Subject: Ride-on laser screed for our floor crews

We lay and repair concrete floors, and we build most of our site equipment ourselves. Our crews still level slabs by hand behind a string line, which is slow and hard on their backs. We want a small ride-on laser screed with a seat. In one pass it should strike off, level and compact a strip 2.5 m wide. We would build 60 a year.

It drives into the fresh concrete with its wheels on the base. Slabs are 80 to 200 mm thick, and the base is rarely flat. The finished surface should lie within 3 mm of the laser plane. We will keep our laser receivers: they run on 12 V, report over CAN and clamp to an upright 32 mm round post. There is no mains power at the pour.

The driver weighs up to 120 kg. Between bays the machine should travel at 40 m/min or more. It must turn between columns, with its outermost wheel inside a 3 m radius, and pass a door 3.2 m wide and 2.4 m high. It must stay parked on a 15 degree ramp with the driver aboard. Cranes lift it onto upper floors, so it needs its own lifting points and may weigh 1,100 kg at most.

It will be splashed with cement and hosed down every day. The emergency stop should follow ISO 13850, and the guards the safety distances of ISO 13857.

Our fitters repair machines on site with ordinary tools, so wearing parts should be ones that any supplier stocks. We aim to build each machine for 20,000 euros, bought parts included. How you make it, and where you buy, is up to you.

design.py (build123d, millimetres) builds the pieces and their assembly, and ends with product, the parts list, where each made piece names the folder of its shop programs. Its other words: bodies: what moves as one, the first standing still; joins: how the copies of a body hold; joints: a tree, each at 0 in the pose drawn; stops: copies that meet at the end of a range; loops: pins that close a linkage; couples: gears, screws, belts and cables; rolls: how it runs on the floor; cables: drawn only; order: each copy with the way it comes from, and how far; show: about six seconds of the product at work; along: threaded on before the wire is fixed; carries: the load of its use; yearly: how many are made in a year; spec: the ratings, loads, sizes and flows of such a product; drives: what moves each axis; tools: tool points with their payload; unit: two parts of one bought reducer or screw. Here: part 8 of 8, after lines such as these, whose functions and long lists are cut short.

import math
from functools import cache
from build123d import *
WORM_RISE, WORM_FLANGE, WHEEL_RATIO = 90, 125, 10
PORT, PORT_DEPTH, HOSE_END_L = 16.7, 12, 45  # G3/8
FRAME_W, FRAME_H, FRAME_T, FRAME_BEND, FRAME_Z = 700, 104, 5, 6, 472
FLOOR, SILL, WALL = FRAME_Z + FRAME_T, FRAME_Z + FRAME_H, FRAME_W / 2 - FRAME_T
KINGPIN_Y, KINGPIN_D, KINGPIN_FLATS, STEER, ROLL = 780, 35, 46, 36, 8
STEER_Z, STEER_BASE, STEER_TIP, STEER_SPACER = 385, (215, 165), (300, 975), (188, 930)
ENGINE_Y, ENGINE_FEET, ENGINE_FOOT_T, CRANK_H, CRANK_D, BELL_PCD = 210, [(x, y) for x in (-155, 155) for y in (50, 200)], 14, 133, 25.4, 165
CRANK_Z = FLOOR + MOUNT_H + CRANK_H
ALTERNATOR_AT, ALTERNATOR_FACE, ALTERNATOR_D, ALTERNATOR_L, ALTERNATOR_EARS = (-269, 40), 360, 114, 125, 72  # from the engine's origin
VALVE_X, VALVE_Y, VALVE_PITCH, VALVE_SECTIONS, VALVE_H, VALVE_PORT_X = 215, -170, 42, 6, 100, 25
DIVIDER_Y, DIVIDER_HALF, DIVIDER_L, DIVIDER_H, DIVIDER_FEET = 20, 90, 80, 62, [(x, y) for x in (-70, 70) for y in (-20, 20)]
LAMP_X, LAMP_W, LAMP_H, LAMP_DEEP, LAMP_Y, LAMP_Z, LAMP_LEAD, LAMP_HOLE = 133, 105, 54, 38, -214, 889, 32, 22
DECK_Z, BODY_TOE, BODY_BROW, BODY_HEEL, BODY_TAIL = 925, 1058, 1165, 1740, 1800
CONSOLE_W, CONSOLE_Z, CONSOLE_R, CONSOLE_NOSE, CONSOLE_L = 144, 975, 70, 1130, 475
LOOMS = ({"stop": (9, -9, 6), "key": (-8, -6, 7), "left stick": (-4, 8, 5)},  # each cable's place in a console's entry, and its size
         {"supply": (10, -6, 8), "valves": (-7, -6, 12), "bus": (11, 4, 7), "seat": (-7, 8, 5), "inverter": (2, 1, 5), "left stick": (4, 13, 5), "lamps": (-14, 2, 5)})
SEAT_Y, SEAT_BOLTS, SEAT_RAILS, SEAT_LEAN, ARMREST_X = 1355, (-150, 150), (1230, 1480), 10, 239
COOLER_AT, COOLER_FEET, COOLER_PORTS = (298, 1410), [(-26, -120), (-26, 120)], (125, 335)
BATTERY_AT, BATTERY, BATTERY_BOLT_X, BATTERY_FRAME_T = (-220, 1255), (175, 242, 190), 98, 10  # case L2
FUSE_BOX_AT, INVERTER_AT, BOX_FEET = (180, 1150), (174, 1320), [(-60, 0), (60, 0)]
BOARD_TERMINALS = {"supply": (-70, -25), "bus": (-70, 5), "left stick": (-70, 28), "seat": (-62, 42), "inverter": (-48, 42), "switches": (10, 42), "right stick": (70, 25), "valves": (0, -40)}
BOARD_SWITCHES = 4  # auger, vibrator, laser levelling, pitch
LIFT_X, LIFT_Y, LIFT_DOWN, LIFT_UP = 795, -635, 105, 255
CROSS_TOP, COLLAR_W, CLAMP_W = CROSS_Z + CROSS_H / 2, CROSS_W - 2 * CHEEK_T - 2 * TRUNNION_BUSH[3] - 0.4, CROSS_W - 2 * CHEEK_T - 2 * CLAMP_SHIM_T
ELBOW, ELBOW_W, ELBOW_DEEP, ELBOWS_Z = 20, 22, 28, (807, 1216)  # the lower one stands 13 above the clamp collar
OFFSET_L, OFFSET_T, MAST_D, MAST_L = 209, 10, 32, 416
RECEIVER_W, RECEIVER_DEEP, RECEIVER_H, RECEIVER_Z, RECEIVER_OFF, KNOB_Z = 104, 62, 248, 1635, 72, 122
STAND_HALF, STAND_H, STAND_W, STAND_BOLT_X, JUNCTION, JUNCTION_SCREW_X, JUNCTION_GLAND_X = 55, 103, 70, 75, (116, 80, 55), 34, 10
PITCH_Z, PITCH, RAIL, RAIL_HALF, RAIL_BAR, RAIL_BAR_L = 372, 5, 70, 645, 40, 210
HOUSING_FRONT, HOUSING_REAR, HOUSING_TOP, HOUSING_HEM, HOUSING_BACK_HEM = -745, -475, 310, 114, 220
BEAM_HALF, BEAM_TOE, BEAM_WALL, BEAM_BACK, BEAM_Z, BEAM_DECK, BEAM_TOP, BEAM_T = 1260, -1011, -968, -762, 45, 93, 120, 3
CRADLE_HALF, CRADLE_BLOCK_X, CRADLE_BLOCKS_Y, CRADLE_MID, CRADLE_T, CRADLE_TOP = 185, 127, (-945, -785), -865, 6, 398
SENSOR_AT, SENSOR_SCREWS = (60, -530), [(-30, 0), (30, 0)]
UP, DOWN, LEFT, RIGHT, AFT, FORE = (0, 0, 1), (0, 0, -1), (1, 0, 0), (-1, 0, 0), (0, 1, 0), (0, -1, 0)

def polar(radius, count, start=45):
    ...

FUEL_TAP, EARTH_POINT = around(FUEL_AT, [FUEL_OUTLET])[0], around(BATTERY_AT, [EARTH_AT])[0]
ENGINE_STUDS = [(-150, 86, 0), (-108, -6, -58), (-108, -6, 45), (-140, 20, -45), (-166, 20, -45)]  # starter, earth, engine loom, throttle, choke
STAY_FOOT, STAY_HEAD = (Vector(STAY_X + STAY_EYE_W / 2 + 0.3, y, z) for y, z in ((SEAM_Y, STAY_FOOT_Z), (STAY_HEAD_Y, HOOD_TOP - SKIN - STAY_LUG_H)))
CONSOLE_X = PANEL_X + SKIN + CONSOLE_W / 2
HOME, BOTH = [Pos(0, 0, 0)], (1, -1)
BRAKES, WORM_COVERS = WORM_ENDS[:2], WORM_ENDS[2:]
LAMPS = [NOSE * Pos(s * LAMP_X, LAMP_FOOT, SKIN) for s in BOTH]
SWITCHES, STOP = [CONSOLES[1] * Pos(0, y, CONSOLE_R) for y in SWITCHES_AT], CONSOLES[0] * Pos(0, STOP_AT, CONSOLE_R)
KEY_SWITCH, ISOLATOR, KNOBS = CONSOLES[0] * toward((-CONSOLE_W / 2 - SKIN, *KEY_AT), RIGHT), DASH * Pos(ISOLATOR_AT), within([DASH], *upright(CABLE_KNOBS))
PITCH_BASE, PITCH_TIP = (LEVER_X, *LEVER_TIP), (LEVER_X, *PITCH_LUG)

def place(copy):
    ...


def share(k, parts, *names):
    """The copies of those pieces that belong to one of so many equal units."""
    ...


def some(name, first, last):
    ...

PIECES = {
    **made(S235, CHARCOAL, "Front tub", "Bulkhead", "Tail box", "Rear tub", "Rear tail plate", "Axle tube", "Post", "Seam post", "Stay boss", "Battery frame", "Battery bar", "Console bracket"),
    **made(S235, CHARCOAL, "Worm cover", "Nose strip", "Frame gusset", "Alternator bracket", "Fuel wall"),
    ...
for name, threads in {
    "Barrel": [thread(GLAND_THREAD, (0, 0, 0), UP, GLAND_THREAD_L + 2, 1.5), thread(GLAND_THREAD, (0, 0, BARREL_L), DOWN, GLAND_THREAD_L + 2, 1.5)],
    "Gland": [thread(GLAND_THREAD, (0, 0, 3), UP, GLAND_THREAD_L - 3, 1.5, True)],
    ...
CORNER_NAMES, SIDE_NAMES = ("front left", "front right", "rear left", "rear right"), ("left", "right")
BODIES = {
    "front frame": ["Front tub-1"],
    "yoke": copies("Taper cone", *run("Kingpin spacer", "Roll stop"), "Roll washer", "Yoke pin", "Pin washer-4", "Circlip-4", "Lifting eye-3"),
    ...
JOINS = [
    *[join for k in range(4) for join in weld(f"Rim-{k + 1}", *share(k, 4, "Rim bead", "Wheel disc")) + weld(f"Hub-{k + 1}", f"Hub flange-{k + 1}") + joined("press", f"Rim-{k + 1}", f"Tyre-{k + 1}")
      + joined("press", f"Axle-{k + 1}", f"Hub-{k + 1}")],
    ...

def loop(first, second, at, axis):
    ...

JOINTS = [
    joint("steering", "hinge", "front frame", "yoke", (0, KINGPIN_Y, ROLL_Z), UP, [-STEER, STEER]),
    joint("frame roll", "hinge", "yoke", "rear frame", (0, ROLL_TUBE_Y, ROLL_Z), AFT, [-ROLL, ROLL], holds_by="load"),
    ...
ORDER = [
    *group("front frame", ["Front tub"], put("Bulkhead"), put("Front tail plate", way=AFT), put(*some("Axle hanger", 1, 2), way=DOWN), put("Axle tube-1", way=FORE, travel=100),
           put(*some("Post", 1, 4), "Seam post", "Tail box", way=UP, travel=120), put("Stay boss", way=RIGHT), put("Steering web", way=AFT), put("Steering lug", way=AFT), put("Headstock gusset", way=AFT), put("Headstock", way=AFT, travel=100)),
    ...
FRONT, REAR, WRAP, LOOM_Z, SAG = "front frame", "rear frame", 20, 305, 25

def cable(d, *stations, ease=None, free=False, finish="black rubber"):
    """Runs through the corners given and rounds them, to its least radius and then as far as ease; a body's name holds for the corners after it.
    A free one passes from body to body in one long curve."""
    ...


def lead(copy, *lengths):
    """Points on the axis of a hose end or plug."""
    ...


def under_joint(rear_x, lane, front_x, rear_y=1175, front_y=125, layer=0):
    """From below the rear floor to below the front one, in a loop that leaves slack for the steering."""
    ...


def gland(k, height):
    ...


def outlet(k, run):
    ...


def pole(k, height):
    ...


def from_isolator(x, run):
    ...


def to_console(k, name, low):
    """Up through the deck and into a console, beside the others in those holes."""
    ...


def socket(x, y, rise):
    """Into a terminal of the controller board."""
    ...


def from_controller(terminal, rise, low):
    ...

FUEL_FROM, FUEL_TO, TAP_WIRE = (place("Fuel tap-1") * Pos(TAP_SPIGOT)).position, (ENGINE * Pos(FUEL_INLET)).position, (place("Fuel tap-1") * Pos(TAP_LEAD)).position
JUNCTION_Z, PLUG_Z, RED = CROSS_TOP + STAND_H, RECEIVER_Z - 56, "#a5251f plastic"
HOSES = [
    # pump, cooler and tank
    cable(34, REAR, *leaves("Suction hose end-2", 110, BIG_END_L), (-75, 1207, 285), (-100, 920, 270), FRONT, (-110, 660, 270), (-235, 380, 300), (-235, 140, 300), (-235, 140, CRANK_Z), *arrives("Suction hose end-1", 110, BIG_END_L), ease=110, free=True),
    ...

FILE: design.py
def receiver_cable(s, body):
    """Its stretch coil under the plug holds 500 mm in reserve for the lift. Gives the cable and its spiral wrap."""
    x, y, (turns, radius, pitch) = s * (LIFT_X + OFFSET_L), LIFT_Y - RECEIVER_OFF, (9, 11, 12)
    top, way = Vector(s * 984, y, 1505), Vector(-s * 0.52, 0, -0.854)
    inboard, end = Vector(s * way.Z, 0, -s * way.X), top + way * (pitch * turns + 40)
    coil = [(top + way * pitch * k / 4 + inboard * u + Vector(0, v, 0), way * (pitch / math.tau) - inboard * v + Vector(0, u, 0)) for k, (u, v) in enumerate(polar(radius, 4, 0) * turns)][1:]
    tail = cable(17, body, end, (s * 860, y, 1305), (s * 700, -700, 1125), FRONT, (s * 490, -690, 970), (s * 270, -665, 912), (s * 150, LIFT_Y, JUNCTION_Z + 26), (s * 80, LIFT_Y, JUNCTION_Z + 26), ease=200, free=True)
    start = cable(6, body, (x, y, PLUG_Z), (x, y, PLUG_Z - 20), top + inboard * radius - way * 15)
    spiral = [[body, [round(v, 1) for v in at], [round(v, 3) for v in along.normalized()]] for at, along in coil]
    return [{**start, "through": start["through"] + spiral + tail["through"]}, {**tail, "through": tail["through"][:-2]}]


def to_junction(x, lane, level):
    """Past the pump, through the bulkhead above the hoses, and up into the back of the junction box."""
    side_x, y = VALVE_X + x / 4, -232 - x / 4
    return [(lane, -60, level), (lane + 60, y + 40, level + 30), (side_x, y, level + 50), (side_x, y, 758), (side_x, -290, 758), (135 + x, -485, 756), (135 + x, -495, JUNCTION_Z + 22),
            (x, -520, JUNCTION_Z + 22), (x, LIFT_Y + 54, JUNCTION_Z + 22)]


def under_junction(s):
    return [(s * JUNCTION_GLAND_X, LIFT_Y, z) for z in (JUNCTION_Z - 18, CROSS_TOP + 16)]

def to_engine(k, run):
    x, y, z = ENGINE_STUDS[k]
    return [(x, ENGINE_Y + y - run, CRANK_Z + z), (x, ENGINE_Y + y, CRANK_Z + z)]


LOOM_D = {name: d for loom in LOOMS for name, (_, _, d) in loom.items()}
# Rails. 12 V: the 60 Ah battery, through the isolator and the main fuse, and the 90 A alternator; screeding draws 58 A. The fuse box's earth bar joins battery, engine, frame and every load's return.
# 5 V, 0.3 A: the controller's regulator, for its chips and both joysticks.
# 3 x 230 V at 64 Hz, 1.3 A: the inverter, for the vibrator, through four cores; the fourth earths the motor's case to the inverter and the frame, past the rubber mounts.
# The key has no supply but through the stop button's first contact (fuse box, stop button, key), and the coils of main relay and starter relay no return but through its second: four cores to the button, one on to the key, two back.
# The key at "start" pulls in both relays; the main relay then holds itself through the key at "run", and feeds ignition, fuel tap, controller, inverter, lamps and fan. With the button latched, no place of the key feeds either coil (ISO 13850).
# When the main relay drops, the engine stops, the springs brake the wheels and the checks hold the rams. Releasing the button starts nothing: the key must, and the controller then moves nothing until it has seen
# the toggles off and the joysticks in the middle. Throttle and choke are pulled by their knobs.
# Starter, 110 A: a 25 mm2 lead and a 25 mm2 earth, which carry the charge too. Ignition and start signal: one cable. Inverter, 35 A; cooler fan, 7 A; fuel tap, 1 A: a fuse and a two-core cable each.
# Lamps, 3 A, and differential lock, 1.5 A: a fuse and a two-core cable each, switched by the last two toggles.
# Valve coils, twelve of 1.5 A and six at a time: the controller's drivers, through the valve loom; the seat switch cuts their supply. They work the wheel motors, steering ram, lifts, pitch ram and auger motor.
# Receivers and inclinometer, 12 V and CAN: the junction box, then the controller's transceiver. The head's linkage is clear over both lifts' whole strokes, so nothing but their ends limits them.
# Joysticks, seat switch and four toggles: the controller's inputs. The inverter's run signal: a controller output.
WIRES = [
    # battery and engine
    cable(10, REAR, *pole(0, 735), *from_isolator(-12, 50)[::-1], finish=RED),
    cable(10, REAR, *from_isolator(12, 40), (-180, 1195, 722), *gland(5, 725)[::-1], finish=RED),
    cable(10, REAR, *pole(1, 698), *gland(4, 698)[::-1]),
    cable(8, REAR, *gland(8, 590), (-100, 1095, 590), *[(EARTH_POINT[0], EARTH_POINT[1] - y, FLOOR + BATTERY_FRAME_T + 5) for y in (62, 30)]),
    cable(10, REAR, *gland(0, 600), (38, 1175, 600), *under_joint(38, 22, -126), (-126, 125, 540), *to_engine(1, 55)),
    cable(10, REAR, *gland(1, 625), (10, 1175, 625), *under_joint(10, -8, -154), (-154, 125, 640), *to_engine(0, 60), finish=RED),
    cable(9, FRONT, *lead("Alternator-1", -ALTERNATOR_L - 14, -ALTERNATOR_L - 120), *[(x, ENGINE_Y + ENGINE_STUDS[0][1] + 7, CRANK_Z) for x in (-200, -155)], finish=RED),
    cable(7, REAR, *gland(2, 645), (-16, 1175, 645), *under_joint(-16, -36, -178), (-178, 125, 685), *to_engine(2, 35)),
    *[cable(6, REAR, *lead(f"Cable knob-{k + 1}", -35, -110 + 25 * k), (x, 1215 - 20 * k, 790), *under_joint(x, x - 10, ENGINE_STUDS[3 + k][0], 1200, 160, -1), *to_engine(3 + k, 70), ease=50) for k, x in enumerate((-42, -51))],
    cable(5, REAR, *outlet(0, 27), (76, 1262, FLOOR + 35), (76, 1290, TAP_WIRE.Z), TAP_WIRE - (0, 60, 0), TAP_WIRE),
    # lamps, fan, differential lock and vibrator
    cable(6, REAR, *gland(3, 660), (-28, 1175, 660), *under_joint(-28, -50, -190), (-190, 125, 520), (-190, -60, 525), (-215, -225, 525), (-215, -245, 760), "hood",
          *[(LAMPS[1] * Pos(-3.2, LAMP_LEAD, z)).position for z in (-45, 24)]),
    cable(6, "hood", *[(LAMPS[k] * Pos(3.2, LAMP_LEAD, z)).position for k, z in ((1, 24), (1, -30), (0, -30), (0, 24))]),
    cable(6, REAR, *outlet(2, 35), (COOLER_AT[0] - 31, 1255, 600), (COOLER_AT[0] - 31, 1255, 707), (COOLER_AT[0] - 31, COOLER_AT[1] - 120, 707)),
    cable(5, REAR, *gland(9, 612), (-2, 1148, 612), *under_joint(-2, 0, 0, 1148, DIVIDER_Y, -1), (0, DIVIDER_Y, FRAME_Z - DIVIDER_H - 50)),
    cable(9, REAR, *outlet(1, 12), *[(INVERTER_AT[0], INVERTER_AT[1] - y, FLOOR + 35) for y in (77, 65)]),
    cable(8, REAR, (INVERTER_AT[0] - 90, INVERTER_AT[1] + 25, FLOOR + 35), (24, INVERTER_AT[1] + 25, FLOOR + 35), (24, 1270, FLOOR + 35), *under_joint(24, 7, -140, 1270), (-140, 125, 555), *to_junction(25, -140, 555)),
    # left console
    cable(LOOM_D["stop"], REAR, *gland(10, 625), (324, 1135, 625), (324, 1200, 884), (312, 1490, 884), *to_console(0, "stop", 884), (CONSOLE_X - 25, 1547, CONSOLE_Z + 1), (CONSOLE_X + 30, 1590, CONSOLE_Z - 45), *lead("Stop body-1", -125, -45)),
    cable(3, REAR, *[(STOP * Pos(0, -6, z)).position for z in (-45, -95)], *[(KEY_SWITCH * Pos(0, 0, z)).position - (0, 0, 6) for z in (-70, -45)]),
    cable(LOOM_D["key"], REAR, *gland(11, 600), (333, 1135, 600), (333, 1215, 868), *to_console(0, "key", 866), (CONSOLE_X - 35, 1530, CONSOLE_Z + 4), (CONSOLE_X + 20, 1400, CONSOLE_Z + 10), *lead("Key switch-1", -85, -45)),
    cable(LOOM_D["left stick"], REAR, *from_controller("left stick", 48, 848), (-200, 1545, 848), (200, 1530, 870), *to_console(0, "left stick", 892), (CONSOLE_X - 50, 1534, CONSOLE_Z + 18), (CONSOLE_X - 50, 1300, CONSOLE_Z - 10), *lead("Joystick-1", -90, -45)),
    # right console
    cable(LOOM_D["supply"], REAR, *from_controller("supply", 30, 840), (-296, 1370, 840), (-120, 1250, 760), *gland(6, 750)[::-1]),
    cable(LOOM_D["valves"], REAR, *from_controller("valves", 60, 856), (-280, 1350, 856), (-120, 1290, 790), (52, 1262, 740), *under_joint(52, 38, -112, 1262), (-112, 125, 520), (0, 60, 505), (0, -60, 505), (60, -150, FLOOR + 66), (VALVE_X - 105, -150, FLOOR + 66)),
    cable(LOOM_D["bus"], REAR, *from_controller("bus", 40, 870), (-240, 1380, 870), (-4, 1300, 770), (-4, 1235, 700), *under_joint(-4, -22, -166, 1235), (-166, 125, 570), (-182, 60, 570), *to_junction(-25, -182, 570)),
    cable(LOOM_D["seat"], REAR, *from_controller("seat", 22, 886), (-200, 1420, 880), (-120, SEAT_Y + 30, 850), (0, SEAT_Y, 860), (0, SEAT_Y, DECK_Z)),
    cable(LOOM_D["inverter"], REAR, *from_controller("inverter", 22, 836), (-180, 1375, 836), (55, 1365, 760), (55, INVERTER_AT[1], FLOOR + 20), (INVERTER_AT[0] - 80, INVERTER_AT[1], FLOOR + 20)),
    cable(5, REAR, *socket(*BOARD_TERMINALS["right stick"], 30)[::-1], *lead("Joystick-2", -95, -45)),
    *[cable(3, REAR, pin, above, *lead(switch, -58 - 5 * k, -28)) for k, switch in enumerate(some("Switch", 1, BOARD_SWITCHES))
      for above, pin in [socket(BOARD_TERMINALS["switches"][0] + 3 * (1.5 - k), BOARD_TERMINALS["switches"][1], 25)]],
    cable(LOOM_D["lamps"], REAR, *gland(7, 772), (-120, 1225, 775), (-310, 1360, 870), *to_console(1, "lamps", 878), (-CONSOLE_X - 20, 1551, CONSOLE_Z + 12), *lead("Switch-6", -70, -28)),
    cable(3, REAR, *[(place(f"Switch-{n}") * Pos(0, y, z)).position for n, y, z in ((6, -4, -28), (6, -4, -48), (5, 0, -48), (5, 0, -28))]),
    # head
    *receiver_cable(1, "left rod"),
    *receiver_cable(-1, "right rod"),
    cable(9, FRONT, *under_junction(-1), (30, -715, 806), (65, -765, 740), "head", (18, -790, 570), (-36, -830, 445), (-200, -870, 365), (-350, -905, 270), (-345, -930, 165), (-225, -925, 150), (-215, -880, 260),
          *lead("Vibrator plug-1", 110, 70), ease=150, free=True),
    cable(5, FRONT, *under_junction(1), (48, -712, 800), (67, -720, 630), "head", (60, -690, 470), (110, -580, 415), (200, -520, 325), (280, -560, 316), (200, -640, 316),  # its slack lies on the housing
          *[(SENSOR_AT[0], SENSOR_AT[1] - y, HOUSING_TOP + 16) for y in (90, 34)], ease=60, free=True),
]


product = {
    "name": "Ride-on laser screed",
    "yearly": 60,
    "pieces": PIECES,
    "bodies": BODIES,
    "joins": JOINS,
    "joints": JOINTS,
    "stops": [{"joint": "hood", "at": 0, "between": ["Hood tail-1", "Bumper-1"]},
              *[{"joint": "steering", "at": s * STEER, "between": ["Yoke back-1", "Headstock gusset-1"]} for s in BOTH],
              *[{"joint": "frame roll", "at": s * ROLL, "between": ["Roll stop-1", "Rear nose plate-1"]} for s in BOTH]],
    "loops": [loop("steering rod", "yoke", (*STEER_TIP, STEER_Z), UP), loop("left rod", "rail", (LIFT_X, LIFT_Y, PITCH_Z), AFT), loop("pitch rod", "head", PITCH_TIP, LEFT), loop("stay tube", "hood", STAY_HEAD, LEFT)],
    "couples": [{"follows": f"{corner} worm", "drive": f"{corner} wheel", "ratio": WHEEL_RATIO, "between": share(k, 4, "Reducer worm", "Reducer wheel"), "unit": True} for k, corner in enumerate(CORNER_NAMES)]
    + [{"follows": "alternator", "drive": "engine", "between": ["Alternator pulley-1", "Crank pulley-1"], "belt": "Belt-1"}],
    "drives": [  # the front wheels have spring brakes; on the rams, "brake" is the pilot-operated check valves that shut their ports
        *[{"joint": f"{corner} wheel", "by": share(k, 4, "Wheel motor", "Wheel motor shaft"), "rated": 400, "peak": 500, "speed": 130, "brake": k < len(BRAKES)} for k, corner in enumerate(CORNER_NAMES)],
        {"joint": "steering", "by": ["Steering ram barrel-1", "Steering ram rod-1"], "rated": 1800, "peak": 3300, "speed": 20, "brake": True},
        *[{"joint": f"{name} lift", "by": share(k, 2, "Barrel", "Piston"), "rated": 8000, "peak": 12000, "speed": 60, "brake": True} for k, name in enumerate(SIDE_NAMES)],
        {"joint": "head pitch", "by": ["Pitch ram barrel-1", "Pitch ram rod-1"], "rated": 1700, "peak": 2100, "speed": 5, "brake": True},
        {"joint": "auger", "by": ["Auger motor-1", "Auger motor shaft-1"], "rated": 190, "peak": 225, "speed": 1200},
        {"joint": "vibrator", "by": ["Vibrator case-1", "Vibrator shaft-1"], "rated": 0.66, "peak": 1.2, "speed": 21600},
    ],
    "tools": [{"on": "Beam sole-1", "at": [0, CRADLE_MID, BEAM_Z], "payload_kg": 50}],  # the wet concrete that clings to the head
    "rolls": {"along": [0, 1, 0], "wheels": [[f"{corner} wheel", f"Tyre-{k + 1}"] for k, corner in enumerate(CORNER_NAMES)]},
    "cables": HOSES + WIRES,
    "order": ORDER,
    "carries": [{"on": ["Seat cushion-1"], "newtons": 1200}],
    "show": [
        {"move": {"left lift": 180, "right lift": 180, "steering": 20, "engine": 720}, "seconds": 1.2},
        {"move": {"steering": 0, "roll": -500}, "seconds": 1.2},
        {"move": {"left lift": -40, "right lift": -40, "head pitch": 0, "auger": 360, "vibrator": 720}, "seconds": 1.2},
        {"move": {"roll": 500, "auger": 1800, "vibrator": 5040, "engine": 3600}, "seconds": 2, "steady": True},
        {"move": {"left lift": 60, "right lift": 30, "head pitch": -4}, "seconds": 0.8},
    ],
    "spec": {
        "grams": 850000,
        "volts": 12,
        "flows": [{"of": "oil", "bar": 60, "in": [round(v, 1) for v in lead(f"Lift hose end-{k + 1}", HOSE_END_L - 3)[0]], "out": [LIFT_X - 25, LIFT_Y, z], "bore": 6} for k, z in enumerate(ELBOWS_Z)],
    },
}
